Hello,

We rent equipment to trade fairs, banks and hospitals, and want a reception robot in our range. It is a self-driving figure in a long skirt that greets visitors, holds a touchscreen in its two arms, turns and nods its head, reads cards, prints queue tickets and leads people to a desk. We would take 150 a year. They will be bumped by trolleys, run by staff with ten minutes' training, and moved by van every week.

It works indoors, on hard floor and short carpet. It must pass an 800 mm doorway, turn on the spot in a 900 mm aisle and drive at 0.7 m/s or more, including ramps of 1 in 12. Keep it under 1.8 m tall and 45 kg, so that two people can load it. A visitor pressing anywhere on the screen with 30 N must not make it rock. It must stop by itself before a stair edge, and a red button must cut the drive whatever the software does.

We need 6 hours on a charge at an average of 48 W from a 24 V battery, and a recharge within 10 hours on our 29.4 V, 2 A docks. The head should turn 50 degrees each way, go from side to side in a second, and nod 8 degrees up and down.

It must take the displays we stock: 21.5 inch, glass 545 by 329 mm, 3 kg, VESA 100 with M4. Paper is the 80 by 80 mm till roll, and reception staff change it without tools. Our technicians should swap a wheel drive within 30 minutes with the body on.

We can pay 12,000 euros each, and 60,000 for tooling in all. We assume you have an assembly shop like others in your trade, with suppliers for castings, electronics, laminating, moulding, machining, printing, sheet metal, woodwork and plastics forming.

Regards,
Fleet purchasing

# The design

**What the brief asks of the machine**

I design for 38 kg, or 373 N.

- Ramp: 1 in 12 takes 31 N, rolling at about 2% takes 8 N, and starting at 0.5 m/s² takes 19 N. That makes 58 N.
- Screen: 30 N at its top edge, 1,307 mm up, pushes the robot backward.
- Neck: visitors will push the head too, so I allow the same 30 N at the crown.
- Tooling: 60,000 euros has to cover a whole body. One injection tool for a torso half could take most of it.

**Choices that set the layout**

| Question | Options | Outcome |
|---|---|---|
| Drive position | Wheels at the front, castors behind | With the axle 200 mm ahead of centre, the rear of a 600 mm base sweeps a 1,000 mm circle. Too wide for the aisle. |
| | Wheels in the middle, castors at both ends | Chosen. The widest sweep is the screen's corners, about 355 mm from the axis, so 710 mm. |
| Wheel mounting | Fixed to the chassis | At the foot of a ramp the castors bridge the dip and the wheels hang 208 × 248 / 456 × 1/12 = 9.4 mm clear. No traction. |
| | Sprung arms | Chosen, with 10.4 mm of drop. |
| Screen support | Through the arms | The load would cross glued joints in hollow plastic. |
| | Brackets on a column | Chosen. The display hangs on metal, and the arms are only screwed to its case. |
| Body skin | Injection moulded | Tooling exceeds the budget. |
| | Laminated glass fibre | Cheap moulds, but hours of handwork on every shell. |
| | Formed sheet, rotational moulding, printing | Chosen. |

**Keeping two wheels on the floor**

Each 150 mm wheel rides on a swing arm, with its axle 100 mm from the pivot and the spring 155 mm from it. The spring is compressed 21 mm at about 1.6 N/mm, so it gives 34 N, or 53 N at the wheel. The drive's own weight adds about 20 N, which makes 73 N a wheel. Four castors carry the rest and keep the lidar level.

A hardened steel bar, 8 by 5 mm in its narrow part, ties the two arms. It twists, so each wheel still follows the floor, while a side push also has to twist the bar.

The 58 N needs 58 × 0.075 / 2 = 2.2 N m a wheel. The gear motor is rated 2.7 N m. At a friction of 0.5 the wheels pull at least 73 N forward, as the arm's pivot lies ahead of the axle and driving presses them down. Braking unloads them: with the pivot 84 mm up, 73 / (1 + 0.5 × 84 / 100) = 51 N stays on each. The gearbox is relieved of most of the wheel's weight: its shaft enters a separate axle in two 6901 bearings.

**Standing still under a finger**

With the castors on their shortest base, the rear pair touches 208 mm behind the axle. I estimate the centre of mass 13 mm ahead of the axle. The held wheels press down 0.84 N harder for each newton of the push, so the front castors lift at (373 × 221 − 146 × 208) / (1,307 + 0.84 × 208) = 35 N at the screen's top edge. The 4 mm stainless chassis helps here by its weight; that it and the battery sit low counts only once a castor has lifted, on ramps, and in speeding up or braking.

The column is 60 by 60 by 3 mm aluminium tube. Under 30 N at the screen's centre, 922 mm above its foot, the tube itself bends 0.3 mm. Sleeves inside it keep the bracket and tray bolts from crushing the walls. The arms are screwed to the screen case through 8 mm holes for M5, so their scatter doesn't strain the display.

**A neck that lets cables through**

Four cables must reach the head. A servo on the pan axis would block them, so it stands beside the neck and drives a hollow spindle through 48:56 gears. The bore is 18.25 mm.

- Pan: 100 degrees in a second needs a peak of 200 degrees/s and 7 rad/s². For an allowed 1.5 kg at a 0.1 m radius that is 0.1 N m. The geared servo gives 0.7 N m and 300 degrees/s.
- Tilt: with the mass 70 mm above the axis, 10 degrees takes 1.5 × 9.81 × 0.07 × sin 10° = 0.18 N m, against 0.65 N m.
- Bearings: 30 N at the crown puts about 430 N on the upper of two 6805 bearings, 26 mm apart.

Pins stop the pan about 5 degrees past its 60 degree range.

**Seeing stairs, tables and feet**

The lidar looks through a slit round the front half of the skirt, with five sonars in its windows. Two sensors over the slit see the floor 446 mm ahead of the front castors. At a friction of 0.5 the wheels brake with 51 N and rolling adds 8 N, so the robot slows at 59 / 38 = 1.55 m/s². From 0.86 m/s that takes 239 mm, plus 69 mm for 0.08 s of reaction. Five more sensors watch the floor just outside the hem, for turning and backing. A switching strip runs round the hem.

**Materials and processes**

| Pieces | Material | Process | What it asks of the shape |
|---|---|---|---|
| Skirt, torso, hem, waist, screen case | ABS, 3 mm | Formed in hollow tools, routed | Open shells that leave the tool |
| Upper arms, forearms, head shell | PA6, 3 mm | Rotationally moulded | Room at the loose inner face |
| Reader box, elbows, ears, holders, feet | PA12 | Powder printed | Walls of about 2.5 mm |
| Visor, slit windows, fascias | Acrylic | Formed, or laser cut and some bent hot | Single-curved windows |
| Chassis, drive plates, swing arms | Stainless 304 | Laser, some bent | Flat blanks |
| Deck, printer and computer trays, screen brackets, yoke, head frame | Aluminium 5052 | Laser, most bent | 2 or 3 mm sheet |
| Hubs, posts, neck housing and spindle | Aluminium 6061 | Turned | Round |
| Axles, pivot pins | Stainless 303 | Turned | Axle seats cut in one grip |
| Pan gears | Acetal | Hobbed | Runs dry |
| Cross tie | Wear steel, 450 HB | Laser | Flat |

Bought: motors, servos, castors, wheels, bearings, battery, sensors, displays, computer, printer, reader and PIN pad.

**Power, stop and wiring**

Seven cells charge to 7 × 4.2 = 29.4 V, which suits the docks. The battery holds 24 × 12 = 288 Wh. One contact of the stop button drops the motor supply; the other drops relays that short the motors. An open paper door also keeps the drives off. The main loom climbs inside the column.

**Assembly and service**

The chassis gets its drives, battery and lidar first, then the column with deck and main board; in this state it can be test-driven, with test plugs for the switches that come with skirt and torso. The skirt is bonded on the bench and lowered over the column. Trays, screen brackets, neck, torso front with arms, screen, back and head follow.

A drive comes out downward: remove the cross tie's four bolts, unplug the motor, and take out six screws in the drive's own plate. Battery and main board lie behind a rear hatch. The paper roll is behind a key-locked door.

**Check against the brief**

The wider base, the holding brakes, the soft edge and the tilt stops named under the trade-offs are still missing from the model below, as are the larger battery, the grips and the lashing points named in the table, and all of them hold up its release.

| Target | Verdict |
|---|---|
| 150 a year | Met: no process needs larger numbers |
| Trolleys, weekly van trips | Not shown; grips and lashing points have yet to be drawn, and the skirt's 3 mm ABS needs knock and shaking tests |
| Ten minutes' training | To be tried with reception staff |
| Short carpet | Drag to be measured; on the ramp the motors leave 2 × 2.7 / 0.075 − 31 − 19 = 22 N for rolling, 6% of the weight |
| 800 mm doorway | 616 mm over the elbows now; to be checked with the wider base and the soft edge |
| Turn in 900 mm | About 710 mm now; to be checked with the same two |
| 0.7 m/s | Met, 110 rpm × π × 0.15 m = 0.86 m/s |
| Ramp of 1 in 12 | Torque met, 2.2 of 2.7 N m; grip at the foot to be tested, as the wheels use 9.4 of 10.4 mm drop there and keep under 40 N each at rest |
| Under 1.8 m, 45 kg | Height met, 1.6 m; 38 kg now, to be added up again with base, brakes, edge and a larger battery |
| 30 N on the screen | Met for tipping, 35 N at its top edge; sway of deck and column to be tested |
| Stop before stairs | To be tested; 308 of 446 mm by calculation |
| Red button cuts the drive | Met, by contacts and relays |
| 6 hours at 48 W | To be tested; 288 / 48 = 6.0 h by calculation, with no reserve for ageing, the drop across the charging diodes or the brakes' current, so the battery must grow |
| Recharge in 10 hours | To be tested; 12 Ah / 2 A = 6 h plus the taper, and longer with the larger battery |
| Head 50 and 8 degrees, side to side in 1 s | Met, 60 and 10 degrees; 300 degrees/s available |
| Stocked display | Met: 545 by 329 mm glass in a case 546 by 330 mm inside, VESA 100 with M4 |
| Paper without tools | Met, with a key: the door opens 90 degrees and the roll lifts out on its spindle |
| Drive swap in 30 minutes | To be tested |
| Price and tooling | Not costed, and both sums are due before release; formed, rotomoulded and printed shells and bought drives serve them |

Trade-offs I accept, except where I name a change:

- **Tipping.** A side push of roughly 44 N at screen height may lift a wheel (estimate, to be tested). A person leaning hard can topple it. Feet at the very rim would help, but the castors stand further in. The base must grow, with wheels and castors further out, until it withstands the tip-over push usual for such machines; whether doorway and aisle leave room for that and for the soft edge is still to be worked out, and a longer castor base needs more drop from the arms.
- **Ramps.** There is no holding brake. Stopped on a ramp, it creeps against its shorted motors. Each drive needs a brake that springs shut without power, can be freed by hand so that staff can still roll the robot, and holds at least 31 × 0.075 / 2 = 1.2 N m at the wheel; its place has to be worked out, as the motors nearly meet in the middle, and so does its current.
- **Head.** A 30 N push at the crown, 200 mm above the tilt axis, puts 6 N m on a tilt servo that stalls at 2 N m. The head gives way, and the tilt has no stop pins. It must get stops just past its 10 degrees that carry the 6 N m in place of the servo.
- **Bumper.** The strip has no overtravel, and the screen's lower corners reach about 55 mm beyond it. Lidar, sonars and depth camera must do the stopping. A soft switching edge must replace the strip and cover those corners too; its depth and the speed allowed near people have to be worked out together, as stopping from 0.86 m/s takes 308 mm.
- **Skirt repair.** The skirt is one bonded unit. Replacing it means stripping the column.

design.py (build123d, millimetres) builds the pieces and their assembly, and ends with product, the parts list, where each made piece names the folder of its shop programs. Its other words: bodies: what moves as one, the first standing still; joins: how the copies of a body hold; joints: a tree, each at 0 in the pose drawn; after: joints that move first; holds_by: the pair that keeps a setting, or hand, or load; stops: copies that meet at the end of a range; couples: gears, screws, belts and cables; rolls: how it runs on the floor; springs: their two ends; cables: drawn only; order: each copy with the way it comes from, and how far; show: about six seconds of the product at work; along: threaded on before the wire is fixed; yearly: how many are made in a year; spec: the ratings, loads, sizes and flows of such a product; drives: what moves each axis. Part 1 of 5:

FILE: design.py
"""Reception guide robot: two driven wheels under a skirt, a touchscreen held in two fixed arms, and a head that pans and nods.
The origin lies on the floor between the drive wheels; the front is -y, the robot's left is +x."""

import functools
import math

from build123d import *


# ---------------------------------------------------------------- outer shape
WALL = 3
PRINT_WALL = 2.5
BOND, PLAY = 0.15, 0.3  # glue line; room round what slides into a printed or routed opening
BACKING = WALL + BOND  # depth of what lies behind a shell
ROTO_PLAY = 0.7  # on the free inside of a rotationally moulded wall; the adhesive fills it
STATION = 20  # between the sections of the body
# height, half width, front, back, fullness of the front (2 is an ellipse)
BODY = [(20, 299, 299, 299, 2), (90, 299, 299, 299, 2), (165, 297, 297, 297, 2), (245, 291, 287, 287, 2), (325, 279, 270, 270, 2),
        (425, 258, 245, 245, 2), (525, 233, 214, 214, 2), (605, 212, 188, 188, 2), (660, 196, 171, 168, 2), (700, 184, 165, 154, 2),
        (740, 175, 171, 147, 2.1), (775, 172, 181, 150, 2.2), (815, 178, 190, 157, 2.6), (860, 189, 188, 161, 3.1), (935, 201, 174, 167, 3.6),
        (1035, 208, 156, 174, 4.1), (1140, 207, 137, 176, 4.5), (1240, 197, 120, 169, 5), (1360, 175, 99, 154, 5)]

HEM_R, HEM_LOW, HEM_TOP, HEM_ROUND, HEM_DRAFT, HEM_OPENING = 300, 50, 90, 8, 1, 286
HEM_LAP, HEM_RIM_R, BUMPER_LOW, BUMPER_ROUND, BUMPER_LEAD, BUMPER_LEAD_Z = 15, 295.7, 58, 3, 6, 82  # the hem reaches up behind the skirt, and carries the bumper
SKIRT_LOW = HEM_TOP + BOND
SLIT_LOW, SLIT_TOP, SLIT_END, SLIT_R = 165, 197, -9, 262
SLIT_SHEET, SLIT_WINDOW_T, SLIT_SWEEP, SLIT_FRONT_SWEEP, SLIT_SEAM = 3, 3, 220, 83, 0.2  # the seam is an angle
BASE_FRONT_R, BASE_FRONT_SWEEP = HEM_RIM_R + WALL + BOND, 80
ARCH_EDGE = [(191, SKIRT_LOW), (197, 323), (227, 570)]  # the skirt's edge, seen from the front
ARCH_PANEL = [(219, 60), (214, 150), (201, 245), (178, 325), (140, 402), (84, 475), (43, 510), (0, 522)]  # the side panel's edge, seen from the side
ARCH_LAP, ARCH_FRAME_X, ARCH_FRAME_LOW, ARCH_FRAME_TOP = 14, 155, SLIT_TOP + SLIT_SHEET + BOND, 600
WAIST_HALF, WAIST_LAP = 190, 18
WAIST_EASE, TORSO_SEAM = 1.5, 1  # room for the scatter of formed walls and of the frame
SKIRT_TOP = {-1: (666, 730), 1: (699, 725)}  # front and back: height in the middle and at WAIST_HALF
TORSO_LOW = {-1: (719, 833), 1: (780, 822)}
SHOULDER_Z, SHOULDER_SLOPE = 1304, 5  # the torso's rim over the origin; it rises toward the back
COVER_T, COVER_BEND, COVER_FRONT_W = 5, 20, 300

FOOT_W, FOOT_R, FOOT_PAD, FLOAT_HOLE = 56, 268, 12, 8  # an M5 screw floats in its hole, under a thick washer
FOOT_ANGLES = {"front": (-132, -90, -48), "rear": (48, 132)}
POD_Z, POD_W, POD_H, POD_Y, POD_PITCH = 450, 130, 50, 208, 40  # brake release, main switch and charge socket
HATCH_Z, HATCH_W, HATCH_H, HATCH_R, HATCH_GAP = 255, 270, 270, 20, 0.6  # battery, fuse and chassis board lie behind it
HATCH_SCREWS, HATCH_BOSS, RAIL_X, RAIL_H, RAIL_T = [(160, 66), (350, 66)], 10, (103, 150), 250, 4  # heights and angles on the skirt
PANEL_Z, PANEL_W, PANEL_H, PANEL_LAP = 1090, 250, 96, 12  # back panel
STOP_Y, STOP_WELL = 142, 72
SPEAKER_X, SPEAKER_Y, SPEAKER_PITCH, SPEAKER_CUT = 84, 140, 53, 58
TICKET_Z, TICKET_W, TICKET_H, TICKET_RIM = 805, 112, 12, 2.5

CHEST_LEAN, CHEST_Y, CHEST_Z = 10, -200, 843  # lower edge of the reader box's face
BOX_W, BOX_H, BOX_R, BOX_RIM, BOX_BEVEL, FASCIA_T, DRAFT = 304, 165, 20, 4, 2, 3, 1.5
BOX_FLARE = [(0, 0, 0), (20, 1, 1), (40, 3, 3), (60, 6, 5), (80, 8, 6), (100, 10, 7), (120, 12, 8)]  # depth, growth to each side, growth downward
LIP_W, LIP_DIP, LIP_LEAN = 200, 11, 30  # the crescent that blends the box into the belly
DOOR_W, DOOR_LOW, DOOR_TOP, DOOR_R, DOOR_GAP, DOOR_OPEN = 294, 5, 126, 15, 1.5, 90  # the box's face is the door to the paper roll
HINGE_X, HINGE_SUNK, HINGE_PIN, HINGE_PIN_L, KNUCKLE = DOOR_R - DOOR_W / 2, 6, 3, 10, 5
STAY_R, STAY_T, STAY_RIM, STAY_START, STAY_PIN, STAY_PIN_L = 50, 6, 7, 7, 4, 20  # a quadrant stops the open door on a pin: 20 N at the free edge is 112 N there
LINTEL_BEAM, DOOR_RIB = (12, 16), (4, 10)  # height and depth
CATCH_AT, CATCH_SUNK, CATCH_H, CATCH_T, MAGNET_D, MAGNET_T = (139, 66), 7, 26, 4, 10, 3  # the shut door lies on a tab
REED_W, REED_H, REED_T, MAGNET_OFFSET = 14, 23, 6, 6
MAGNET_AT = (CATCH_AT[0], CATCH_AT[1] + MAGNET_OFFSET)  # its pole faces one blade of the reed, as a pole over the middle leaves it open
LOCK_X, LOCK_SUNK, LOCK_D, LOCK_FLATS, LOCK_L, LOCK_HEAD, LOCK_SEAT, LOCK_PAD = 127, 19, 12, 10.6, 16, 15, 0.5, 5  # a push lock in the box's underside
LOCK_BOLT, LOCK_THROW, LOCK_LUG, LOCK_LUG_T = 5, 7, 13, 6  # its bolt enters a lug of the door
FINGER_AT, FINGER_W, FINGER_D = (98, -12), 30, 11
READER_AT, READER_W, READER_H, READER_T = (-80, 64), 100, 104, 16
PIN_AT, PIN_W, PIN_H, PIN_TILT, PIN_SUNK = (78, 61), 94, 90, 12, 15
PIN_KEY, PIN_KEY_PITCH, UNIT_SCREWS = 15, 20, (76, 72)
CHEST_WINDOW_W, CHEST_WINDOW_H, CHEST_WINDOW_Z = 294, 140, 916

SCREEN_W, SCREEN_H, SCREEN_T, SCREEN_R, SCREEN_DRAFT = 552, 336, 21, 7, 2
SCREEN_LEAN, SCREEN_Y, SCREEN_Z = 13, -187, 1143
VESA, SCREEN_SPACER, SCREEN_SPACER_D = 100, 42, 16  # VESA 100, M4
SCREEN_CABLE_HOLE, SCREEN_SEAT, SCREEN_SEAT_T = 30, 18, 2.5

# upper arm: height, inner x, outer x, front y, back y
UPPER_ARM = [(984, 222, 305, -38, 28), (1060, 220, 290, -39, 42), (1140, 211, 273, -39, 56), (1200, 182, 258, -39, 64), (1236, 160, 239, -35, 60), (1260, 160, 210, -20, 46)]
ELBOW_Y, ELBOW_Z, ELBOW_IN = -42, 984, 4  # the crook of the elbow
# elbow: angle down from level, reach from the crook, inner x, outer x
ELBOW = [(0, 70, 222, 305), (35, 76, 221, 308), (62, 85, 220, 307), (88, 78, 218, 304)]
WRIST_WAY = (ELBOW_Y - SCREEN_Y) * math.cos(math.radians(SCREEN_LEAN)) + (SCREEN_Z - ELBOW_Z) * math.sin(math.radians(SCREEN_LEAN)) - SCREEN_T - 1  # its nuts' heads touch the screen's case
# forearm: way toward the screen, angle of the section, upper and lower edge down from the crook, inner x, outer x
FOREARM = [(0, 88, ELBOW_IN, 78, 218, 304), (50, 98, -13, 54, 205, 290), (100, 103, -30, 32, 193, 276), (WRIST_WAY, 90 + SCREEN_LEAN, -49, 9, 181, 262)]
ARM_FULL, ARM_END_R, SPIGOT = 2.3, 10, 12
ARM_SCREWS = [(1184, -7), (1242, -7)]  # height and angle on the torso
RIVET_NUT_HOLE, RIVET_NUT_HEAD, ARM_BOSS = 7, 10, 12
WRIST_X, WRIST_V = (204, 244), -105  # two screws from inside the screen's case hold each wrist
DOUBLER_Y, DOUBLER_Z, DOUBLER_T = (-62, 30), (1160, 1262), 4
WING_X, WING_Y, SHELF_T, SHOULDER_SCREWS = 172, (-60, 8), 8, [(160, -48), (160, -4)]  # the doublers are screwed to two wings of the shoulder plate

NECK_Y, COLLAR_R, COLLAR_FLARE_R, COLLAR_FLARE_Z, COLLAR_TOP = 8, 52, 62, 1322, 1366
COLLAR_STEP, COLLAR_STEP_H = 2.5, 16
HEAD_HALF, HEAD_CROWN, VISOR_T = 92, 78, 2.5
# the head seen from the side (y, z): along its middle, and round its ears
HEAD_MIDDLE = [(80, 1364), (125, 1412), (152, 1468), (161, 1525), (147, 1572), (105, 1595), (45, 1600), (-20, 1594),
               (-80, 1581), (-129, 1556), (-159, 1518), (-170, 1463), (-152, 1392), (-105, 1346), (-45, 1334), (20, 1340)]
HEAD_SIDE = [(54, 1397), (95, 1432), (121, 1472), (133, 1518), (126, 1554), (96, 1572), (42, 1575), (-18, 1569),
             (-71, 1559), (-112, 1542), (-137, 1513), (-148, 1463), (-135, 1407), (-99, 1375), (-48, 1365), (7, 1376)]
EAR_RIM, EAR_LAP, EAR_DOME, EAR_CENTRE, EAR_GROOVE = 3, 7, 11, (-15, 1478), 0.76
EAR_LIGHT = [(10, 1436), (-30, 1413), (-74, 1428), (-93, 1472), (-78, 1514), (-27, 1532), (30, 1530), (58, 1506), (42, 1479), (-4, 1473)]
EAR_BOARD_X, EAR_BOARD_AT, EAR_BOARD_L, EAR_BOARD_W, EAR_BOARD_PITCH = 84, (-16, 1488), 196, 26, 184
EAR_PLUG, LENS_LAP = (68, -5), 2
EAR_SPIGOT, EAR_ARM, EAR_SLIT = 9.5, 22, 1.5  # four sprung arms are slit from the spigot
BARB_W, BARB_CATCH, BARB_ROOM = 4, 2, 0.3  # their barbs stay behind the head's wall when its nylon swells; their backs slope, so that the ear can be prised off
VISOR_RISE, VISOR_BASE = 30, (-50, 1477)  # the way the visor looks, and a point of the plane on which it ends
VISOR_EDGE = [(0, -152), (40, -142), (67, -122), (81, -92), (85, -40), (85, 20), (84, 65), (79, 100), (62, 128), (32, 147), (0, 152)]  # half of it, as it looks
VISOR_GAP, VISOR_LEDGE, LEDGE_LAP, LEDGE_START, LEDGE_T = 0.8, 5, 12, 30, 6  # it lies on two ledges, on foam tape, with room for the nylon to shrink and swell

# ---------------------------------------------------------------- inside
CLEAR = {3: 3.4, 4: 4.5, 5: 5.5, 6: 6.6, 8: 9, 10: 10.5}
PILOT = {2.9: 2.3, 4.2: 3.3}  # for screws that form their thread in nylon
PITCH = {3: 0.5, 4: 0.7, 5: 0.8, 6: 1, 8: 1.25}
CLINCH_HOLE, CLINCH_BODY, SUNK_HEAD = {4: 5.4, 5: 6.4}, {4: 7.9, 5: 8.7}, 6.72
POST_THREAD, BLOCK_THREAD, GUIDE_THREAD, HOUSING_THREAD, SPINDLE_THREAD, UNIT_THREAD = 20, 14, 11, 11, 10, 6
STANDOFF_THREAD, STANDOFF_FLATS = {8: 6, 30: 8, 50: 8}, 5.5
SIDES = (1, -1)  # left, right

WHEEL_D, WHEEL_W, TRACK, RIM_D = 150, 48, 392, 100
AXLE_Z = WHEEL_D / 2
CASTOR_X, CASTOR_Y, CASTOR_D, CASTOR_W, CASTOR_H, CASTOR_TRAIL = 113, 228, 50, 28, 70, 20  # the wheels trail inward, on their shortest base
CHASSIS_R, CHASSIS_T = 280, 4
CHASSIS_TOP = CASTOR_H + CHASSIS_T
WELL_X, WELL_Y, MOTOR_SLOT = (149, 234), 84, 56  # openings for wheels and motors
BAY_X, BAY_FRONT, BAY_LAP, DRIVE_PLATE_T = (104, 172), -130, 20, 5  # each drive comes out downward on its own plate
DRIVE_Z = CASTOR_H - DRIVE_PLATE_T

ARM_X, ARM_T, ARM_BEND = 151, 5, 5  # swing arm
PIVOT_Y, PIVOT_Z, DROOP, BUMP = -100, 84, 6, 7
# The cross tie is an anti-roll bar under the chassis. It twists with 7 N for each mm by which one wheel stands higher, so that each follows the floor and the whole track resists a side push.
TIE_W, TIE_T, TIE_Z, TIE_WAIST, TIE_PAD = 8, 5, 61, 146, 30  # its top lies at TIE_Z; half the length of its narrow part; width of its ends and of the arms' tabs
TIE_TAB, TIE_SCREW_X, TIE_PITCH, TIE_ROOM = 29, 171, 16, 4
BLOCK_L, BLOCK_W, BLOCK_H, BLOCK_SCREWS = 34, 50, 30, (20, 34)
PIVOT_D, PIVOT_COLLAR, PIVOT_COLLAR_T, PIVOT_STUD, PIVOT_HOLE, PIVOT_GROOVE_D = 12, 24, 3, 17, 8.2, 11.5
BUSH_D, BUSH_L, BUSH_FLANGE, BUSH_T = 18, 12, 24, 3
BLOCK_X = ARM_X - PIVOT_COLLAR_T - BUSH_T - BLOCK_L / 2
PIVOT_GROOVE = PIVOT_COLLAR_T + BLOCK_L + 2 * BUSH_T + 0.2  # from the arm's face to the circlip
SPRING_X, SPRING_Y, TAB_Z, TAB_W, TAB_L, TAB_SLOT, TAB_SLOT_BACK = 130, 55, 110, 32, 44, 18, 1.5
# 34 N at 1.6 N a mm puts 73 N on each wheel and leaves five eighths of the weight on the castors; the springs let go faster than the body leans, so that a push meets rising resistance
SPRING_D, SPRING_WIRE, SPRING_COILS, SPRING_FREE, SPRING_FITTED = 20, 1.8, 11, 71, 50
ARM_OUTLINE = [(-115, 71), (-85, 71), (-85, 76), (-62, 76), (-20, 49), (22, 49), (71, 82), (71, 100), (39, 100), (39, 94), (27, 94), (7, 112), (-115, 102)]
GUIDE_D, GUIDE_FOOT, CAP_D, CAP_T, CAP_SLEEVE = 10, 18, 24, 3, 14.5

MOTOR_D, MOTOR_PCD, MOTOR_BOSS, MOTOR_SHAFT = 42, 32, 25, 8
GEARBOX_L, MOTOR_L, ENCODER_L, MOTOR_PLUG = 50, 67, 14, 8.4
HUB_L, HUB_BORE, HUB_SPIGOT, HUB_CAP_T = 38, 20, 1.2, 2
AXLE_D, WHEEL_BEARING, WHEEL_BEARING_W = 12, 24, 6  # 6901
AXLE_X, SOCKET_D, SOCKET_L, SOCKET_DEEP, AXLE_SHOULDER, AXLE_L = 157, 18, 22, 19, 15, 73
SET_SCREWS_X, KEY_X, KEY_W, KEY_L, KEY_DEEP = (162, 169), 209, 4, 10, 2.5  # DIN 6885
HUB_X = ARM_X + ARM_T
BEARING_X = HUB_X + HUB_L - 2 * WHEEL_BEARING_W
SPACER_L, BOSS_L, WASHER_T = 8, 14, 4
NUT_X = HUB_X + HUB_L + SPACER_L + BOSS_L

POST_D, POST_PITCH, DECK_Z, DECK_T = 25, (140, 110), 210, 3
DECK_W, DECK_Y = 240, (-80, 222)
DECK_TOP = DECK_Z + DECK_T
DECK_SLOT_X, DECK_SLOT_W, DECK_SLOT_L = 103, 20, 100
BOARD_W, BOARD_D, BOARD_T, BOARD_Y, BOARD_POST, BOARD_EDGE = 170, 140, 1.6, 146, 8, 5
BOARD_HOLES = [(x, y) for x in (BOARD_EDGE - BOARD_W / 2, 0, BOARD_W / 2 - BOARD_EDGE) for y in (BOARD_EDGE - BOARD_D / 2, BOARD_D / 2 - BOARD_EDGE)]
PLUGS = {"battery": (-66, 61), "thermistor": (-53, 61), "dock": (-42, 61), "charger": (-30, 61), "switch": (-14, 61), "homing 2": (12, 63), "homing 1": (25, 63), "bumper": (38, 63),
         "interlock": (52, 63), "door": (63, 63), "stair": (79, 22), "rear drop": (79, 37),
         "drop": (-79, -12), "lidar": (-79, 3), "sonar 1": (-79, 17), "sonar 2": (-79, 29), "sonar 7": (-79, 41),
         "sonar 3": (79, -16), "sonar 4": (79, -4), "sonar 5": (79, 8), "sonar 6": (79, 53),
         "left motor": (54, -31), "right motor": (-54, -31), "left release": (73, -47), "right release": (-35, -47),
         "stop 1": (-46, -64), "stop 2": (-36, -64), "supply": (-24, -64), "link": (-11, -64), "printer": (13, -64), "pan": (28, -64), "tilt": (41, -64), "lights": (53, -64)}  # on the chassis board
BATTERY_W, BATTERY_D, BATTERY_H, BATTERY_Y, PAD_T = 176, 120, 70, 140, 3
THIN_T, THIN_BEND, STRAP_W, STRAP_FOOT = 1.5, 1.5, 40, 24
BATTERY_Z = CHASSIS_TOP + THIN_T + PAD_T
STRAP_H = BATTERY_H + 2 * PAD_T - 1  # it squeezes the foam
STRAP_SCREWS = (BATTERY_W + 32, 22)
LIDAR_Y, LIDAR_Z, LIDAR_D, LIDAR_H, LIDAR_SCREWS = -170, 158, 76, 41, (40, 40)  # its beam lies 30 over its base
BRIDGE_W, BRIDGE_D, BRIDGE_SCREWS = 104, 70, (132, 44)
SONAR_D, SONAR_Z, SONAR_PITCH = 12, 174, 35
SIDE_SONAR = (SLIT_SWEEP + SLIT_FRONT_SWEEP) / 4 + SLIT_SEAM / 2  # in the middle of a side window
SONAR_ANGLES = (-SIDE_SONAR, -SONAR_PITCH, 0, SONAR_PITCH, SIDE_SONAR)
REAR_SONAR_ANGLE, HOMING_ANGLE, REAR_SENSOR_Z = 17, 5, 160  # in the hatch: two sonars and the two receivers of the dock's beacon
# From 0.86 m/s the robot stops within 310. Two stair sensors look out through the slit and see the floor 445 ahead of the castors
STAIR_ANGLE, STAIR_R, STAIR_Z, STAIR_DIP = 18, 223, 207, 24
STAIR_W, STAIR_H, STAIR_L, STAIR_EARS, STAIR_SCREWS, STAIR_FOOT = 22, 14, 9, 38, 31, (264, 282)
DROP_ANGLES, DROP_R, DROP_Z, DROP_TILT = (-58, -9, 9, 58, 180), 267, 56, 45  # five sensors see the floor round the hem, for turning and for backing at 0.2 m/s; their cones clear its lip
DROP_W, DROP_H, DROP_BACK, DROP_SCREWS, DROP_SCREW_R, DROP_LEAD_R = 30, 14, 244, 20, 250, 258
DOCK_Y, DOCK_W, DOCK_D, DOCK_H, DOCK_SCREWS = 224, 130, 36, 16, 24
CONTACT_X, CONTACT_W, CONTACT_D, CONTACT_T, CONTACT_SCREWS = 42, 44, 30, 1.5, 32
LEAD_HOLE, LEAD_SLEEVE = 10, 13

COLUMN, COLUMN_WALL, FLANGE, FLANGE_T, FLANGE_SCREWS = 60, 3, 120, 8, 96
LOOM_HOLE, LOOM_HOLES_Z = 25, (280, 955, 1000)
SLEEVE_D, SLEEVE_BORE, SLEEVE_L = 10, 7, COLUMN - 0.1  # they keep the bolts from crushing the tube
PLATE_T, PLATE_BEND = 3, 3
SHOULDER_TOP, SHOULDER_W, SHOULDER_FRONT, SHOULDER_BACK = 1220, 180, -102, 148
COLUMN_LOW, COLUMN_TOP = DECK_TOP + FLANGE_T, SHOULDER_TOP - PLATE_T - FLANGE_T
TRAY_Z, TRAY_W, TRAY_FRONT, TRAY_BACK, TRAY_BOLTS_Z = 838, 180, -163, 143, (885, 915)
CHEST_SCREWS = [(75, 1242), (-75, 1242)]  # x, z
BELLY_SCREWS = [(76, 812), (-76, 812)]
BACK_SCREWS = [(40, 1242), (-40, 1242), (40, 860), (-40, 860)]
BACK_SEAT, BACK_FLANGE, SHOULDER_CABLE_Y = 4, 110, 92
BRACKET_BOLTS_Z, BRACKET_H, BRACKET_LIP = (1062, 1134), 124, 34
PRINTER_W, PRINTER_D, PRINTER_H, PRINTER_Y, PRINTER_SCREWS = 104, 120, 62, -100, (124, 50)
ROLL_D, ROLL_W, ROLL_CORE, ROLL_Y, ROLL_Z, ROLL_PIN, ROLL_PIN_L = 80, 80, 13, -76, 862, 10, 97  # till roll 80 x 80
COMPUTER_W, COMPUTER_D, COMPUTER_H, COMPUTER_Y, COMPUTER_SCREWS = 140, 76, 30, 92, (120, 50)
MIC_Y, MIC_PITCH, DISPLAY_BODY, DISPLAY_BOX = -74, 35, (496, 292, 12), (300, 200)

NECK_BEARING, NECK_BEARING_W, SPINDLE_D = 37, 7, 25  # 6805
NECK_SEAT, SPINDLE_SEAT = NECK_BEARING - 0.02, SPINDLE_D + 0.01  # N7 for the lower outer ring and k5 for the upper inner ring, which are pressed first
NECK_SLIDE, SPINDLE_SLIDE = NECK_BEARING + 0.03, SPINDLE_D - 0.03  # the other two rings slide home in retaining compound, so that no press loads the balls
HOUSING_D, HOUSING_H, HOUSING_LOW_SEAT, HOUSING_BORE, HOUSING_PCD, HOUSING_SPIGOT = 60, 38, 12, 34, 50, 40
SPINDLE_BORE, GEAR_SEAT, SPINDLE_HEAD, SPINDLE_PCD, SPINDLE_SCREWS = 18.25, 28, 42, 35, (60, 180, 300)
SPINDLE_LOW, SPINDLE_TOP = SHOULDER_TOP + 1.5, 1370
PAN_PIN, PAN_PIN_L, PAN_PIN_R, PAN_PIN_ANGLES = 4, 16, 25, (101, 259)  # a finger meets two pins 5 degrees past the neck's range
PAN_PLATE_D, PAN_PLATE_T, PAN_FINGER_W, PAN_FINGER_R = 44, 3, 8, 28.5
SERVO_L, SERVO_W, SERVO_AXIS, SERVO_HOLES, SERVO_HORN, HORN_PCD = 40.4, 20, 10.1, (49.5, 10), 17, 14
HORN_BORE = 6
SERVO_POST, COLLAR_POST, COLLAR_LEG_R, COLLAR_LEGS = 30, 50, 41, (60, 180, 300)
MODULE, GEAR_TEETH, PINION_TEETH, GEAR_T, BACKLASH = 1, 56, 48, 8, 0.1
GEAR_Z = SHOULDER_TOP + SERVO_POST + SERVO_HORN
PINION_X = MODULE * (GEAR_TEETH + PINION_TEETH) / 2
PAN, TILT, TILT_Y, TILT_Z, NECK_SWING = 60, 10, NECK_Y - 22, 1400, 13  # the tilt axis lies forward, toward the head's centre of mass
LIGHT_T, LIGHT_BEND, YOKE_HALF, YOKE_Y = 2, 2, 36, (-40, 22)
FRAME_HALF = YOKE_HALF + SERVO_HORN + LIGHT_T
FRAME_SCREWS, RIB_T, RIB_FOOT, RIB_HOLE = [(-58, 1436), (-46, 1400)], 4, 14, 5.5
HEAD_RIB = [(-72, 1320), (40, 1320), (40, 1372), (-26, 1380), (-36, 1408), (-50, 1446), (-72, 1446)]
IDLER_D, IDLER_BEARING, IDLER_W, IDLER_FLANGE_T, IDLER_BODY = 8, 16, 5, 1.1, 10  # F688
IDLER_SEAT = IDLER_BEARING + 0.05  # with room for retaining compound
IDLER_X = FRAME_HALF + IDLER_FLANGE_T - IDLER_W
FACE_Y, FACE_Z, FACE_W, FACE_H, FACE_T, FACE_SCREWS = -88, 1462, 114, 184, 8, (70, 110)  # 8 inch display
MASK_W, MASK_T, MASK_TOP, HOOD_W, HOOD_L, HOOD_RISE, CAMERA_Z = 146, 3, 1570, 100, 90, 10, 1559.5
MODULE_T, PRESENCE_V = 4, 100  # microphones and presence sensor
DEPTH_V, DEPTH_W, DEPTH_H, DEPTH_T = 55, 42, 20, 9  # the depth camera looks through the door's black acrylic at table height


# ---------------------------------------------------------------- tools for shapes
UP = (Align.CENTER, Align.CENTER, Align.MIN)
DOWN = (Align.CENTER, Align.CENTER, Align.MAX)
FAR = 700  # further than any piece reaches from its sketch


def sin(angle):
    return math.sin(math.radians(angle))


def cos(angle):
    return math.cos(math.radians(angle))


def tan(angle):
    return math.tan(math.radians(angle))


def ring_of(radius, angles):
    return [(radius * cos(a), radius * sin(a)) for a in angles]


def middle(ring):
    return sum(ring, Vector()) / len(ring)


def corners(wide, deep):
    return [(i * wide / 2, j * deep / 2) for i in (1, -1) for j in (1, -1)]


def leaning(y, z, lean):
    """A plane that faces the visitor and leans back."""
    return Plane((0, y, z), x_dir=(1, 0, 0), z_dir=(0, -cos(lean), sin(lean)))


def between(rows, at):
    """The row at that place, on a fair curve through the given rows."""
    def slope(k, i):
        a, b, c = rows[max(k - 1, 0)], rows[k], rows[min(k + 1, len(rows) - 1)]
        if a is b or b is c:
            return (c[i] - a[i]) / (c[0] - a[0])
        before, after = b[0] - a[0], c[0] - b[0]
        return ((b[i] - a[i]) * after / before + (c[i] - b[i]) * before / after) / (before + after)

    k = max([0] + [k for k, row in enumerate(rows[:-1]) if row[0] <= at])
    step = rows[k + 1][0] - rows[k][0]
    t = (at - rows[k][0]) / step
    return [(1 + 2 * t) * (1 - t) ** 2 * rows[k][i] + t * t * (3 - 2 * t) * rows[k + 1][i]
            + step * t * (1 - t) * ((1 - t) * slope(k, i) - t * slope(k + 1, i)) for i in range(1, len(rows[0]))]


def steps(first, last, count):
    return [first + (last - first) * k / count for k in range(count + 1)]


def grown(points, by, closed=True):
    """The points of an outline that runs anticlockwise, moved outward."""
    out = []
    for k, (u, v) in enumerate(points):
        a, b = (points[k - 1], points[(k + 1) % len(points)]) if closed else (points[max(k - 1, 0)], points[min(k + 1, len(points) - 1)])
        out.append((u + by * (b[1] - a[1]) / math.dist(a, b), v - by * (b[0] - a[0]) / math.dist(a, b)))
    return out


def lofted(rings, depth=0, way=None, arcs=4, deeper=lambda point: 0):
    """A smooth solid through flat rings of points, each drawn as so many arcs; with depth, the surface that lies so far under it.
    way: the direction that the rings have where their arcs meet; deeper: what is added to the depth at a point."""
    wires, n = [], len(rings[0])
    for k, ring in enumerate(rings):
        before, after = rings[max(k - 1, 0)], rings[min(k + 1, len(rings) - 1)]
        square = (ring[n // 3] - ring[0]).cross(ring[2 * n // 3] - ring[0]).normalized()
        points = []
        for j, point in enumerate(ring):
            inward, rise = square.cross((ring[(j + 1) % n] - ring[j - 1]).normalized()), after[j] - before[j]
            points.append(point + inward * (depth + deeper(point)) * min(math.hypot(1, rise.dot(inward) / rise.dot(square)), 2.5))
        ways = [(points[(j + 1) % n] - points[j - 1]) * 0.5 for j in range(n)]
        if way:
            ways = [way * way.dot(w) for w in ways]
        each = n // arcs
        wires.append(Wire([Edge.make_spline((points + points)[j:j + each + 1], [ways[j], ways[(j + each) % n]], parameters=list(range(each + 1)), scale=False)
                           for j in range(0, n, each)]))
    return Solid.make_loft(wires)


def body_point(z, angle):
    wide, front, back, full = between(BODY, z)
    across, along, reach = cos(angle), sin(angle), 1
    for _ in range(12 if along < 0 else 0):
        reach /= (abs(reach * across) ** full + (reach * along) ** 2) ** (1 / full)
    return Vector(wide * reach * across, (front if along < 0 else back) * reach * along, z)


def on_body(z, angle):
    """A plane that touches the body there."""
    across, rise = body_point(z, angle + 1) - body_point(z, angle - 1), body_point(z + 1, angle) - body_point(z - 1, angle)
    return Plane(body_point(z, angle), x_dir=across, z_dir=across.cross(rise))


def waist_ease(point):
    """The waist draws in between the skirt's edge and the torso's, so that the torso closes round it with room."""
    side = 1 if point.Y > 0 else -1
    low, high = (mid + (end - mid) * (point.X / WAIST_HALF) ** 2 for mid, end in (SKIRT_TOP[side], TORSO_LOW[side]))
    t = min(max((point.Z - low) / (high - low), 0), 1)
    return WAIST_EASE * t * t * (3 - 2 * t)


@functools.cache
def body(low, high, depth=0, eased=False):
    """Skirt and torso as one solid, from a little under low to a little over high."""
    heights = range((int(low) // STATION - 1) * STATION, (int(high) // STATION + 2) * STATION + 1, STATION)
    return lofted([[body_point(z, a) for a in steps(0, 360, 32)[:-1]] for z in heights], depth, Vector(0, 1, 0), 2, lambda point: eased and waist_ease(point))


def oval(plane, u0, u1, v0, v1):
    """A section of the arm."""
    def point(angle):
        reach = (abs(cos(angle)) ** ARM_FULL + abs(sin(angle)) ** ARM_FULL) ** (-1 / ARM_FULL)
        return plane.from_local_coords(((u0 + u1 + (u1 - u0) * reach * cos(angle)) / 2, (v0 + v1 + (v1 - v0) * reach * sin(angle)) / 2))
    return [point(a) for a in steps(180, 540, 16)[:-1]]


def elbow_plane(angle):
    return Plane((0, ELBOW_Y, ELBOW_Z), x_dir=(1, 0, 0), z_dir=(0, sin(angle), cos(angle)))


def upper_arm_ring(z):
    return oval(Plane.XY.offset(z), *between(UPPER_ARM, z))


def forearm_ring(way):
    angle, top, low, x0, x1 = between(FOREARM, way)
    return oval(elbow_plane(angle).offset(-way), x0, x1, top, low)


@functools.cache
def upper_arm(depth=0, low=UPPER_ARM[0][0], high=UPPER_ARM[-1][0]):
    return lofted([upper_arm_ring(z) for z in steps(low, high, max(int(high - low) // 12, 2))], depth)


@functools.cache
def elbow(depth=0, start=0, end=ELBOW[-1][0]):
    """It fans round the crook."""
    rows = [(angle, *between(ELBOW, angle)) for angle in steps(start, end, 4)]
    sections = [closed_curve(oval(elbow_plane(angle), x0 + depth, x1 - depth, ELBOW_IN + depth, reach - depth)) for angle, reach, x0, x1 in rows]
    path = Edge.make_three_point_arc(*[elbow_plane(angle).from_local_coords((sum(ELBOW[0][2:]) / 2, ELBOW[0][1] / 2)) for angle in steps(start, end, 2)])
    return Solid.sweep_multi([section.outer_wire() for section in sections], path, is_frenet=True)


@functools.cache
def forearm(depth=0, start=0, end=FOREARM[-1][0]):
    return lofted([forearm_ring(way) for way in steps(start, end, max(int(end - start) // 20, 2))], depth)


@functools.cache
def head(depth=0):
    """The head, crowned from ear to ear."""
    rings = []
    for angle in steps(-HEAD_CROWN, HEAD_CROWN, 12):
        x, share = HEAD_HALF * sin(angle) / sin(HEAD_CROWN), (cos(angle) - cos(HEAD_CROWN)) / (1 - cos(HEAD_CROWN))
        rings.append([Vector(x, *side) + (Vector(0, *crown) - Vector(0, *side)) * share for crown, side in zip(HEAD_MIDDLE, HEAD_SIDE)])
    return lofted(rings, depth, arcs=2)


def ear_line(share=1):
    return [(EAR_CENTRE[0] + (y - EAR_CENTRE[0]) * share, EAR_CENTRE[1] + (z - EAR_CENTRE[1]) * share) for y, z in grown(HEAD_SIDE, -EAR_RIM)]


@functools.cache
def ear_dome(sunk=0):
    return lofted([[Vector(HEAD_HALF + 1.5 - sunk + (EAR_DOME - 1.5) * (1 - share ** 2), y, z) for y, z in ear_line(share)] for share in steps(1.2, 0.1, 5)], arcs=2)


def closed_curve(points):
    return Face(Wire([Edge.make_spline([Vector(p) for p in points], periodic=True, parameters=list(range(len(points) + 1)))]))


def mirrored(left):
    with BuildPart() as right:
        add(left)
        mirror(about=Plane.YZ, mode=Mode.REPLACE)
    return right.part


CHEST = leaning(CHEST_Y, CHEST_Z, CHEST_LEAN)
SCREEN = leaning(SCREEN_Y, SCREEN_Z, SCREEN_LEAN)
VISOR = leaning(*VISOR_BASE, VISOR_RISE)
SHOULDER = Plane((0, 0, SHOULDER_Z), x_dir=(1, 0, 0), z_dir=(0, -sin(SHOULDER_SLOPE), cos(SHOULDER_SLOPE)))
WRIST = Plane(elbow_plane(FOREARM[0][1]).location * Rot(180, 0, 0))  # where the forearm leaves the elbow
READER = Plane(CHEST * Pos(*READER_AT, -1 - READER_T))  # the seats of the two units in the reader box
PIN_PAD = Plane(CHEST * Pos(*PIN_AT, -PIN_SUNK) * Rot(-PIN_TILT, 0, 0))


def facing(at, way, x_way=None):
    """The place of something whose z axis points that way."""
    return Plane(at, x_dir=x_way or ((1, 0, 0) if abs(Vector(way).X) < 0.5 else (0, 0, 1)), z_dir=way).location


def folded(points, thickness, radius, width, plane):
    """A strip along these corners, with its thickness to their left and this inside radius, centred on the plane."""
    corner = [Vector(p) for p in points]
    left = [Vector(0, 0, 1).cross((b - a).normalized()) for a, b in zip(corner, corner[1:])]
    outer = [p + (a + b) * (thickness / (1 + a.dot(b))) for p, a, b in zip(corner, left[:1] + left, left + left[-1:])]
    with BuildPart() as strip:
        with BuildSketch(plane) as section:
            Polygon(*[(p.X, p.Y) for p in corner + outer[::-1]], align=None)
            for k in range(1, len(corner) - 1):
                turns_left = left[k - 1].cross(left[k]).Z > 0
                for point, inside in ((corner[k], not turns_left), (outer[k], turns_left)):
                    fillet(section.vertices().sort_by_distance(point)[0], radius if inside else radius + thickness)
        extrude(amount=width / 2, both=True)
    return strip.part


def up(points, z):
    return [Pos(x, y, z) for x, y in points]


def down(points, z):
    return [Pos(x, y, z) * Rot(180, 0, 0) for x, y in points]


def sonar_at(angle):
    return Rot(0, 0, angle) * facing((0, -SLIT_R, SONAR_Z), (0, -1, 0))


REAR_SONARS, HOMING = ([on_body(REAR_SENSOR_Z, 90 - s * angle) for s in SIDES] for angle in (REAR_SONAR_ANGLE, HOMING_ANGLE))
SONARS = [sonar_at(angle) for angle in SONAR_ANGLES] + [seat.location for seat in REAR_SONARS]
STAIR_SEAT = leaning(-STAIR_R, STAIR_Z, -STAIR_DIP)
STAIRS = [Rot(0, 0, s * STAIR_ANGLE) for s in SIDES]
RELEASE_AT, SWITCH_AT, SOCKET_AT = (facing((x, POD_Y, POD_Z), (0, 1, 0)) for x in (POD_PITCH, 0, -POD_PITCH))
ARM_SEATS = [on_body(z, angle if s > 0 else 180 - angle) for s in SIDES for z, angle in ARM_SCREWS]
HATCH_SEATS = [on_body(z, angle if s > 0 else 180 - angle) for s in SIDES for z, angle in HATCH_SCREWS]
WRIST_END = SCREEN.to_local_coords(middle(forearm_ring(FOREARM[-1][0]))).Z
WRIST_POINTS = [(s * x, WRIST_V) for s in SIDES for x in WRIST_X]
WRIST_SEATS = [Plane(SCREEN * Pos(*point, WRIST_END)) for point in WRIST_POINTS]
SHOULDER_POINTS = [(s * x, y) for s in SIDES for x, y in SHOULDER_SCREWS]
STOP_AT = facing((0, STOP_Y, PANEL_Z), (0, 1, 0))
SPEAKERS = [Pos(s * SPEAKER_X, SPEAKER_Y, PANEL_Z) * Rot(0, 0, -s * 20) * facing((0, 0, 0), (0, 1, 0)) for s in (1, -1)]


# ---------------------------------------------------------------- skirt
def waist_arc(heights, up=0):
    middle, side = heights
    return Edge.make_three_point_arc((-WAIST_HALF, side + up), (0, middle + up), (WAIST_HALF, side + up))


def hatch_outline(gap=0):
    with BuildSketch() as outline:
        with Locations((0, HATCH_Z)):
            RectangleRounded(HATCH_W - 2 * gap, HATCH_H - 2 * gap, HATCH_R - gap)
    return outline.sketch


def skirt_outline(side):
    """What the router leaves of the skirt's front (-1) or back (1), seen along y."""
    (top_x, top_z), waist_z = ARCH_EDGE[-1], SKIRT_TOP[side][1]
    with BuildSketch() as outline:
        with BuildLine():
            ThreePointArc(ARCH_EDGE)
            Line((top_x, top_z), (WAIST_HALF + 20, waist_z))
            Line((WAIST_HALF + 20, waist_z), (WAIST_HALF, waist_z))
            mirror(about=Plane.YZ)
            add(waist_arc(SKIRT_TOP[side]))
            Line(ARCH_EDGE[0], (-ARCH_EDGE[0][0], SKIRT_LOW))
        make_face()
        if side < 0:
            split(bisect_by=Plane.XZ.offset(-SLIT_TOP), keep=Keep.BOTTOM)
        else:
            with Locations((0, POD_Z)):
                RectangleRounded(POD_W, POD_H, 12, mode=Mode.SUBTRACT)  # window of the power pod
            add(hatch_outline(), mode=Mode.SUBTRACT)
    return outline.sketch


def half_shell(outline, side, low, high, depth=0, eased=False, seam=BOND / 2):
    """A formed half of the body, so deep under its skin, trimmed along y."""
    with BuildPart() as shell:
        with BuildSketch(Plane.XZ.offset(-side * seam)):
            add(outline)
        extrude(amount=FAR, dir=(0, side, 0))
        add(body(low, high, depth, eased), mode=Mode.INTERSECT)
        add(body(low, high, depth + WALL, eased), mode=Mode.SUBTRACT)
    return shell.part


def make_skirt_front():
    return half_shell(skirt_outline(-1), -1, SKIRT_LOW, 730)


def make_skirt_back():
    return half_shell(skirt_outline(1), 1, SKIRT_LOW, 730)


def make_skirt_hatch():
    """Lies flush in the skirt's back."""
    with BuildPart() as hatch:
        add(half_shell(hatch_outline(HATCH_GAP), 1, SKIRT_LOW, 730))
        with Locations(*HATCH_SEATS):
            Hole(CLEAR[4] / 2, 2 * WALL)
        with Locations(*REAR_SONARS, *HOMING):
            Hole((SONAR_D + PLAY) / 2, 2 * WALL)
    return hatch.part


@functools.cache
def make_left_hatch_rail():
    """Bonded behind the edge of the opening; the hatch is screwed to its two bosses."""
    with BuildPart() as rail:
        with BuildSketch(Plane.XZ):
            with Locations((sum(RAIL_X) / 2, HATCH_Z)):
                RectangleRounded(RAIL_X[1] - RAIL_X[0], RAIL_H, 8)
        extrude(amount=FAR, dir=(0, 1, 0))
        add(body(SKIRT_LOW, 730, BACKING), mode=Mode.INTERSECT)
        add(body(SKIRT_LOW, 730, BACKING + RAIL_T), mode=Mode.SUBTRACT)
        with Locations(*[seat.offset(-WALL - 0.1) for seat in HATCH_SEATS[:2]]):
            Cylinder(6, HATCH_BOSS, align=DOWN)
            Hole(5 / 2, HATCH_BOSS)  # for an M4 insert
    return rail.part


def make_right_hatch_rail():
    return mirrored(make_left_hatch_rail())


def arch(by=0):
    with BuildSketch() as outline:
        with BuildLine():
            curve = Spline(grown(ARCH_PANEL + [(-y, z) for y, z in ARCH_PANEL[-2::-1]], by, closed=False))
            Line(curve @ 1, curve @ 0)
        make_face()
    return outline.sketch


def side_panel_outline():
    with BuildSketch() as outline:
        add(arch())
        split(bisect_by=Plane.XZ.offset(-SKIRT_LOW), keep=Keep.BOTTOM)
        with Locations((SLIT_END - HEM_R / 2, (SLIT_LOW + SLIT_TOP) / 2)):
            SlotOverall(HEM_R, SLIT_TOP - SLIT_LOW, mode=Mode.SUBTRACT)  # end of the lidar slit
    return outline.sketch


def side_shell(outline, depth):
    """A formed piece of the skirt's left side, trimmed along x."""
    with BuildPart() as shell:
        with BuildSketch(Plane.YZ):
            add(outline)
        extrude(amount=FAR)
        add(body(SKIRT_LOW, 730, depth), mode=Mode.INTERSECT)
        add(body(SKIRT_LOW, 730, depth + WALL), mode=Mode.SUBTRACT)
    return shell.part


@functools.cache
def make_left_side_panel():
    return side_shell(side_panel_outline(), 0)


def make_right_side_panel():
    return mirrored(make_left_side_panel())


def make_arch_frame():
    """Lies behind the gap between skirt and side panel, and joins them and the skirt's halves."""
    with BuildSketch() as outline:
        with Locations((0, ARCH_FRAME_LOW)):
            Rectangle(FAR, ARCH_FRAME_TOP - ARCH_FRAME_LOW, align=(Align.CENTER, Align.MIN))
        add(arch(-ARCH_LAP), mode=Mode.SUBTRACT)
    with BuildPart() as frame:
        add(side_shell(outline.sketch, BACKING))
        split(bisect_by=Plane.YZ.offset(ARCH_FRAME_X))
    return frame.part


def make_base_front():
    with BuildPart() as panel:
        with BuildSketch(Plane.YZ):
            with Locations((-BASE_FRONT_R, SKIRT_LOW)):
                Rectangle(WALL, SLIT_LOW - SKIRT_LOW, align=Align.MIN)
        revolve(axis=Axis.Z, revolution_arc=BASE_FRONT_SWEEP)
    return panel.part


def hem_body(depth=0, past=0):
    with BuildPart() as tray:
        with BuildSketch(Plane.XZ) as section:
            r, rim = HEM_RIM_R - depth, HEM_TOP + HEM_LAP
            Polygon((0, HEM_LOW + depth), (r - (rim - HEM_LOW - depth) * tan(HEM_DRAFT), HEM_LOW + depth), (r + past * tan(HEM_DRAFT), rim + past), (0, rim + past), align=None)
            fillet(section.vertices().group_by(Axis.Y)[0].sort_by(Axis.X)[-1], HEM_ROUND - depth)
        revolve(axis=Axis.Z)
    return tray.part


def make_hem():
    with BuildPart() as hem:
        add(hem_body())
        add(hem_body(WALL), mode=Mode.SUBTRACT)
        Cylinder(HEM_OPENING, FAR, mode=Mode.SUBTRACT)
        with Locations(facing((0, HEM_RIM_R, BUMPER_LEAD_Z), (0, 1, 0))):
            Hole(BUMPER_LEAD / 2, 2 * WALL)
    return hem.part

def slit_lip(z, front_r=0):
    """Floor or ceiling of the lidar slit: a flat half ring from the window out to the skirt."""
    wide, front = between(BODY, z + SLIT_SHEET)[:2]
    with BuildPart() as lip:
        with BuildSketch():
            if front_r:  # out to the base's front panel
                Polygon((0, 0), *ring_of(FAR, (-90 - BASE_FRONT_SWEEP / 2, -90 + BASE_FRONT_SWEEP / 2)), align=None)
                Circle(front_r, mode=Mode.INTERSECT)
            Circle(min(wide, front) - BACKING)
            Circle(SLIT_R + BOND / 2, mode=Mode.SUBTRACT)
            split(bisect_by=Plane.XZ.offset(-SLIT_R * sin(SLIT_SWEEP / 2 - 90)))
        extrude(amount=SLIT_SHEET)
    return lip.part


def make_slit_floor():
    return slit_lip(SLIT_LOW - SLIT_SHEET, BASE_FRONT_R - BACKING)


def make_slit_ceiling():
    return slit_lip(SLIT_TOP)


def slit_window(sweep, sonars):
    """Grey acrylic that lets the lidar's infrared through; the sonars sit under the beam."""
    with BuildPart() as window:
        with BuildSketch(Plane.YZ):
            with Locations((-SLIT_R, SLIT_LOW - SLIT_SHEET)):
                Rectangle(SLIT_WINDOW_T, SLIT_TOP - SLIT_LOW + 2 * SLIT_SHEET, align=Align.MIN)
        revolve(axis=Axis.Z, revolution_arc=sweep)
        with Locations(*[sonar_at(sweep / 2 + angle) for angle in sonars]):
            Cylinder((SONAR_D + PLAY) / 2, 10, mode=Mode.SUBTRACT)
    return window.part


SLIT_SIDE_SWEEP = (SLIT_SWEEP - SLIT_FRONT_SWEEP) / 2 - SLIT_SEAM


def make_front_slit_window():
    return slit_window(SLIT_FRONT_SWEEP, SONAR_ANGLES[1:-1])


def make_side_slit_window():
    return slit_window(SLIT_SIDE_SWEEP, [0])


def make_stair_holder():
    """Bonded onto the slit's ceiling. It holds a sensor over the scan plane and aims it down through the window."""
    (heel, toe), sole = STAIR_FOOT, SLIT_TOP + SLIT_SHEET + BOND
    cheek = [tuple(STAIR_SEAT.from_local_coords((0, *corner)))[1:] for corner in ((STAIR_H / 2 + 1, STAIR_L), (-STAIR_H / 2, STAIR_L), (-STAIR_H / 2, 0), (STAIR_H / 2 + 4, 0))]
    with BuildPart() as holder:
        with BuildSketch(Plane.YZ):
            Polygon(*cheek, (-heel - 4, sole + 10), (-heel - 4, sole + 3), (-toe, sole + 3), (-toe, sole), (-heel, sole), (-heel, sole + 7), align=None)
        extrude(amount=STAIR_EARS / 2 + 1, both=True)
        with Locations(STAIR_SEAT):
            Box(STAIR_W + 2 * PLAY, STAIR_H + 2 * PLAY, 2 * STAIR_L + 1, mode=Mode.SUBTRACT)
            with GridLocations(STAIR_SCREWS, 0, 2, 1):
                Hole(PILOT[2.9] / 2, STAIR_L + 1)
    return holder.part


def inside_skirt(depth, top):
    with BuildPart() as room:
        with BuildSketch(Plane.XZ):
            with BuildLine():
                curve = Spline([(between(BODY, z)[2] - depth, z) for z in steps(CHASSIS_TOP - 5, top + 5, 5)])
                Polyline(curve @ 1, (0, top + 5), (0, CHASSIS_TOP - 5), curve @ 0)
            make_face()
        revolve(axis=Axis.Z)
        with BuildPart(mode=Mode.SUBTRACT):  # the hem's lap
            Cylinder(HEM_R, HEM_TOP + HEM_LAP + depth - WALL, align=UP)
            add(hem_body(depth, depth), mode=Mode.SUBTRACT)
    return room.part


def skirt_foot(top):
    """Bonded behind hem and skirt; it stands on the chassis and is screwed from below."""
    heel = FOOT_R - FOOT_PAD
    with BuildPart() as foot:
        with Locations((0, heel, CHASSIS_TOP)):
            Box(FOOT_W, 60, top - CHASSIS_TOP, align=(Align.CENTER, Align.MIN, Align.MIN))
        add(inside_skirt(BACKING, top), mode=Mode.INTERSECT)
        with BuildPart(mode=Mode.SUBTRACT):  # the room between and over the two gussets
            with Locations((0, 0, CHASSIS_TOP + 3)):
                Box(FOOT_W - 4, FAR, top, align=UP)
            with BuildSketch(Plane.YZ):
                Polygon((heel - 1, CHASSIS_TOP + 4), (HEM_R - FOOT_PAD, top + 1), (heel - 1, top + 1), align=None)
            extrude(amount=FOOT_W, both=True)
            add(inside_skirt(BACKING + 2, top), mode=Mode.INTERSECT)
        with Locations((0, FOOT_R, CHASSIS_TOP)):
            Cylinder(6, FOOT_PAD, align=UP)
            Cylinder(3, FOOT_PAD, align=UP, mode=Mode.SUBTRACT)  # for an M5 insert
    return foot.part


def make_front_foot():
    return skirt_foot(SLIT_LOW - SLIT_SHEET)


def make_rear_foot():
    return skirt_foot(SLIT_TOP + SLIT_SHEET)


def make_power_pod():
    """A well in the skirt's back for the brake release, the main switch and the charge socket."""
    floor = Plane.XZ.offset(-POD_Y)
    with BuildPart() as pod:
        with BuildSketch(floor.offset(2)):
            with Locations((0, POD_Z)):
                RectangleRounded(POD_W + 2 * PANEL_LAP, POD_H + 2 * PANEL_LAP, 20)
        extrude(amount=-50)
        add(body(POD_Z - POD_H, POD_Z + POD_H, BACKING + PRINT_WALL), mode=Mode.SUBTRACT)
        with BuildSketch(floor.offset(2)):
            with Locations((0, POD_Z)):
                RectangleRounded(POD_W + PRINT_WALL, POD_H + PRINT_WALL, 13)
        extrude(amount=-50)
        add(body(POD_Z - POD_H, POD_Z + POD_H, BACKING), mode=Mode.INTERSECT)
        with BuildSketch(floor):
            with Locations((0, POD_Z)):
                RectangleRounded(POD_W - PRINT_WALL, POD_H - PRINT_WALL, 11)
        extrude(amount=-50, mode=Mode.SUBTRACT)
        with Locations(SWITCH_AT):
            Hole(23.2 / 2, 5)
        with Locations(RELEASE_AT):
            Hole(22.3 / 2, 5)  # IEC 60947-5-1, 22 mm
        with Locations(SOCKET_AT):
            Hole(12.2 / 2, 5)
    return pod.part


def waist_outline(side):
    """The skirt is bonded to its lower lip, and the torso closes round its upper one."""
    low, top = waist_arc(SKIRT_TOP[side], -WAIST_LAP), waist_arc(TORSO_LOW[side], WAIST_LAP)
    with BuildSketch() as outline:
        with BuildLine():
            add([low, top])
            Line(low @ 0, top @ 0)
            Line(low @ 1, top @ 1)
        make_face()
    return outline.sketch


WAIST_RANGE = (SKIRT_TOP[-1][0] - WAIST_LAP, TORSO_LOW[-1][1] + WAIST_LAP)


def make_waist_front():
    return half_shell(waist_outline(-1), -1, *WAIST_RANGE, BACKING, eased=True)


def make_waist_back():
    return half_shell(waist_outline(1), 1, *WAIST_RANGE, BACKING, eased=True)


# ---------------------------------------------------------------- torso
def rim_point(angle):
    """Where the sloping top meets the torso."""
    point = body_point(SHOULDER_Z, angle)
    for _ in range(3):
        point = body_point(SHOULDER_Z + point.Y * tan(SHOULDER_SLOPE), angle)
    return point


def torso_outline(side):
    """What the router leaves of the torso's front (-1) or back (1), seen along y."""
    low_z = TORSO_LOW[side][1]
    if side < 0:  # the front rim drops under the bend of the shoulder cover
        rim = [(rim_point(0).X + 4, SHOULDER_Z - 3), (rim_point(-35).X, rim_point(-35).Z - 4), (COVER_FRONT_W / 3, SHOULDER_Z - 24), (0, SHOULDER_Z - 28)]
    else:
        rim = [(rim_point(0).X + 4, SHOULDER_Z - 3), *[(rim_point(a).X, rim_point(a).Z - 1.5) for a in (35, 60, 90)]]
    with BuildSketch() as outline:
        with BuildLine():
            Polyline((WAIST_HALF, low_z), (WAIST_HALF + 50, low_z), (WAIST_HALF + 50, rim[0][1]), rim[0])
            mirror(about=Plane.YZ)
            add(waist_arc(TORSO_LOW[side]))
            Spline(rim + [(-x, z) for x, z in rim[-2::-1]])
        make_face()
        with BuildSketch(mode=Mode.SUBTRACT):
            if side < 0:
                with Locations((0, TICKET_Z)):
                    SlotOverall(TICKET_W + 2 * PLAY, TICKET_H + 2 * PLAY)
                with Locations((0, CHEST_WINDOW_Z)):
                    RectangleRounded(CHEST_WINDOW_W, CHEST_WINDOW_H, 12)
                with Locations((0, SCREEN_Z - 10)):
                    RectangleRounded(VESA + 30, VESA + 30, 12)  # the screen's spacers and cables pass here
            else:
                with Locations((0, PANEL_Z)):
                    RectangleRounded(PANEL_W, PANEL_H, 24)
                with Locations(*BACK_SCREWS):
                    Circle(6, mode=Mode.ADD)  # the driver reaches the back's screws
    return outline.sketch


TORSO_RANGE = (TORSO_LOW[-1][0], SHOULDER_Z + 15)


def make_torso_front():
    with BuildPart() as front:
        add(half_shell(torso_outline(-1), -1, *TORSO_RANGE))
        with Locations(*ARM_SEATS):
            Hole((RIVET_NUT_HEAD + 1) / 2, 2 * WALL)
    return front.part


def make_torso_back():
    return half_shell(torso_outline(1), 1, *TORSO_RANGE, seam=TORSO_SEAM)


def torso_block(side, y, screws):
    """A bar that is bonded inside a torso half and screwed to a flange of the frame at y."""
    x, z = screws[0]
    with BuildPart() as block:
        with BuildSketch(Plane.XZ.offset(-y)):
            with Locations((0, z)):
                RectangleRounded(2 * x + 24, 24, 6)
        extrude(amount=60, dir=(0, side, 0))
        with BuildSketch(Plane.XZ.offset(-y)):
            with Locations((0, z)):
                Rectangle(2 * x - 24, 30)
        extrude(amount=60, dir=(0, side, 0), mode=Mode.SUBTRACT)
        with BuildSketch(Plane.XZ.offset(-y)):
            with Locations((0, z)):
                Rectangle(2 * x, 24)
        extrude(amount=3, dir=(0, side, 0))
        add(body(z - 15, z + 15, BACKING), mode=Mode.INTERSECT)
        if side < 0:
            with Locations(*[facing((u, y, v), (0, 1, 0)) for u, v in screws]):
                Hole(PILOT[4.2] / 2, 11)
        else:
            with Locations(*[facing((u, y + BACK_SEAT, v), (0, 1, 0)) for u, v in screws]):
                Cylinder(5, 30, align=UP, mode=Mode.SUBTRACT)
                Hole(CLEAR[4] / 2, 10)
    return block.part


def make_chest_block():
    return torso_block(-1, SHOULDER_FRONT, CHEST_SCREWS)


def make_upper_back_block():
    return torso_block(1, SHOULDER_BACK, BACK_SCREWS[:2])


def make_lower_back_block():
    return torso_block(1, TRAY_BACK, BACK_SCREWS[2:])


def make_ticket_chute():
    """Lines the ticket slot, leads the paper to it, and ties the belly to the printer tray."""
    back = Plane.XZ.offset(-TRAY_FRONT)
    with BuildPart() as chute:
        with BuildSketch(back):
            with Locations((0, TICKET_Z)):
                SlotOverall(TICKET_W, TICKET_H)
        extrude(amount=50)
        add(body(TICKET_Z - 30, TICKET_Z + 30, -0.5), mode=Mode.INTERSECT)
        with BuildPart():
            with BuildSketch(back):
                with Locations((0, TICKET_Z)):
                    SlotOverall(TICKET_W + 8, TICKET_H + 8)
                with Locations(*BELLY_SCREWS):
                    RectangleRounded(36, 24, 6)
            extrude(amount=50)
            add(body(TICKET_Z - 30, TICKET_Z + 30, BACKING), mode=Mode.INTERSECT)
        with BuildSketch(back):
            with Locations((0, TICKET_Z)):
                SlotOverall(TICKET_W - 2 * TICKET_RIM, TICKET_H - 2 * TICKET_RIM)
        extrude(amount=50, mode=Mode.SUBTRACT)
        with Locations(*[facing((x, TRAY_FRONT, z), (0, 1, 0)) for x, z in BELLY_SCREWS]):
            Hole(PILOT[4.2] / 2, 11)
    return chute.part


def box_body(wall=0):
    """The reader box flares out into the torso. Drawn from the lower edge of its face."""
    with BuildPart() as box:
        for depth, wider, lower in BOX_FLARE:
            higher = depth * tan(DRAFT)
            with BuildSketch(Plane.XY.offset(-depth)):
                with Locations((0, (BOX_H + higher - lower) / 2)):
                    RectangleRounded(BOX_W + 2 * (wider - wall), BOX_H + higher + lower - 2 * wall, BOX_R + wider - wall)
        loft()
    return box.part


BOX_WELLS = ((Plane(CHEST.location.inverse() * READER.location), READER_W + 1, READER_H + 1), (Plane(CHEST.location.inverse() * PIN_PAD.location), PIN_W + 3, PIN_H + 3))


def box_well(seat, wide, high, wall=0):
    """The well of the reader or the PIN pad; with wall, its outside."""
    with BuildPart() as well:
        for z in (-30, 1):
            grow = 2 * (wall + (z - seat.origin.Z) * tan(DRAFT))
            with BuildSketch(Plane.XY.offset(z)):
                with Locations((seat.origin.X, seat.origin.Y)):
                    RectangleRounded(wide + grow, high + grow, 2 + grow / 2)
        loft()
        split(bisect_by=seat.offset(-wall))
    return well.part


def door_outline(by=0):
    with BuildSketch() as outline:
        with Locations((0, DOOR_LOW - by)):
            Rectangle(DOOR_W + 2 * by, DOOR_TOP - DOOR_LOW + 2 * by, align=(Align.CENTER, Align.MIN))
        fillet(outline.vertices().group_by(Axis.Y)[0], DOOR_R + by)
    return outline.sketch


def on_hinge(v, way=1):
    return facing((HINGE_X, v, -HINGE_SUNK), (0, way, 0))


DOOR_BACK = -FASCIA_T - PRINT_WALL
SILL, LINTEL = DOOR_LOW - DOOR_GAP, DOOR_TOP + DOOR_GAP
HINGE_PINS = [on_hinge(0.2), on_hinge(LINTEL + HINGE_PIN_L / 2 - 0.2, -1)]
STAY_AT = on_hinge(DOOR_TOP - STAY_T + 0.5) * Pos(STAY_R * cos(STAY_START), STAY_R * sin(STAY_START))  # the lower end of the stay's pin
LOCK_AT = facing((LOCK_X, LOCK_SEAT, -LOCK_SUNK), (0, -1, 0))


def box_bevel():
    """What the bevel takes off the rim of the box's face."""
    with BuildPart() as bevel:
        with Locations((0, BOX_H / 2)):
            Box(2 * BOX_W, 2 * BOX_H, 2 * BOX_BEVEL, align=DOWN)
        for z, grow in ((0, -BOX_BEVEL), (-2 * BOX_BEVEL, BOX_BEVEL)):
            with BuildSketch(Plane.XY.offset(z)):
                with Locations((0, BOX_H / 2)):
                    RectangleRounded(BOX_W + 2 * grow, BOX_H + 2 * grow, BOX_R + grow)
        loft(ruled=True, mode=Mode.SUBTRACT)
    return bevel.part
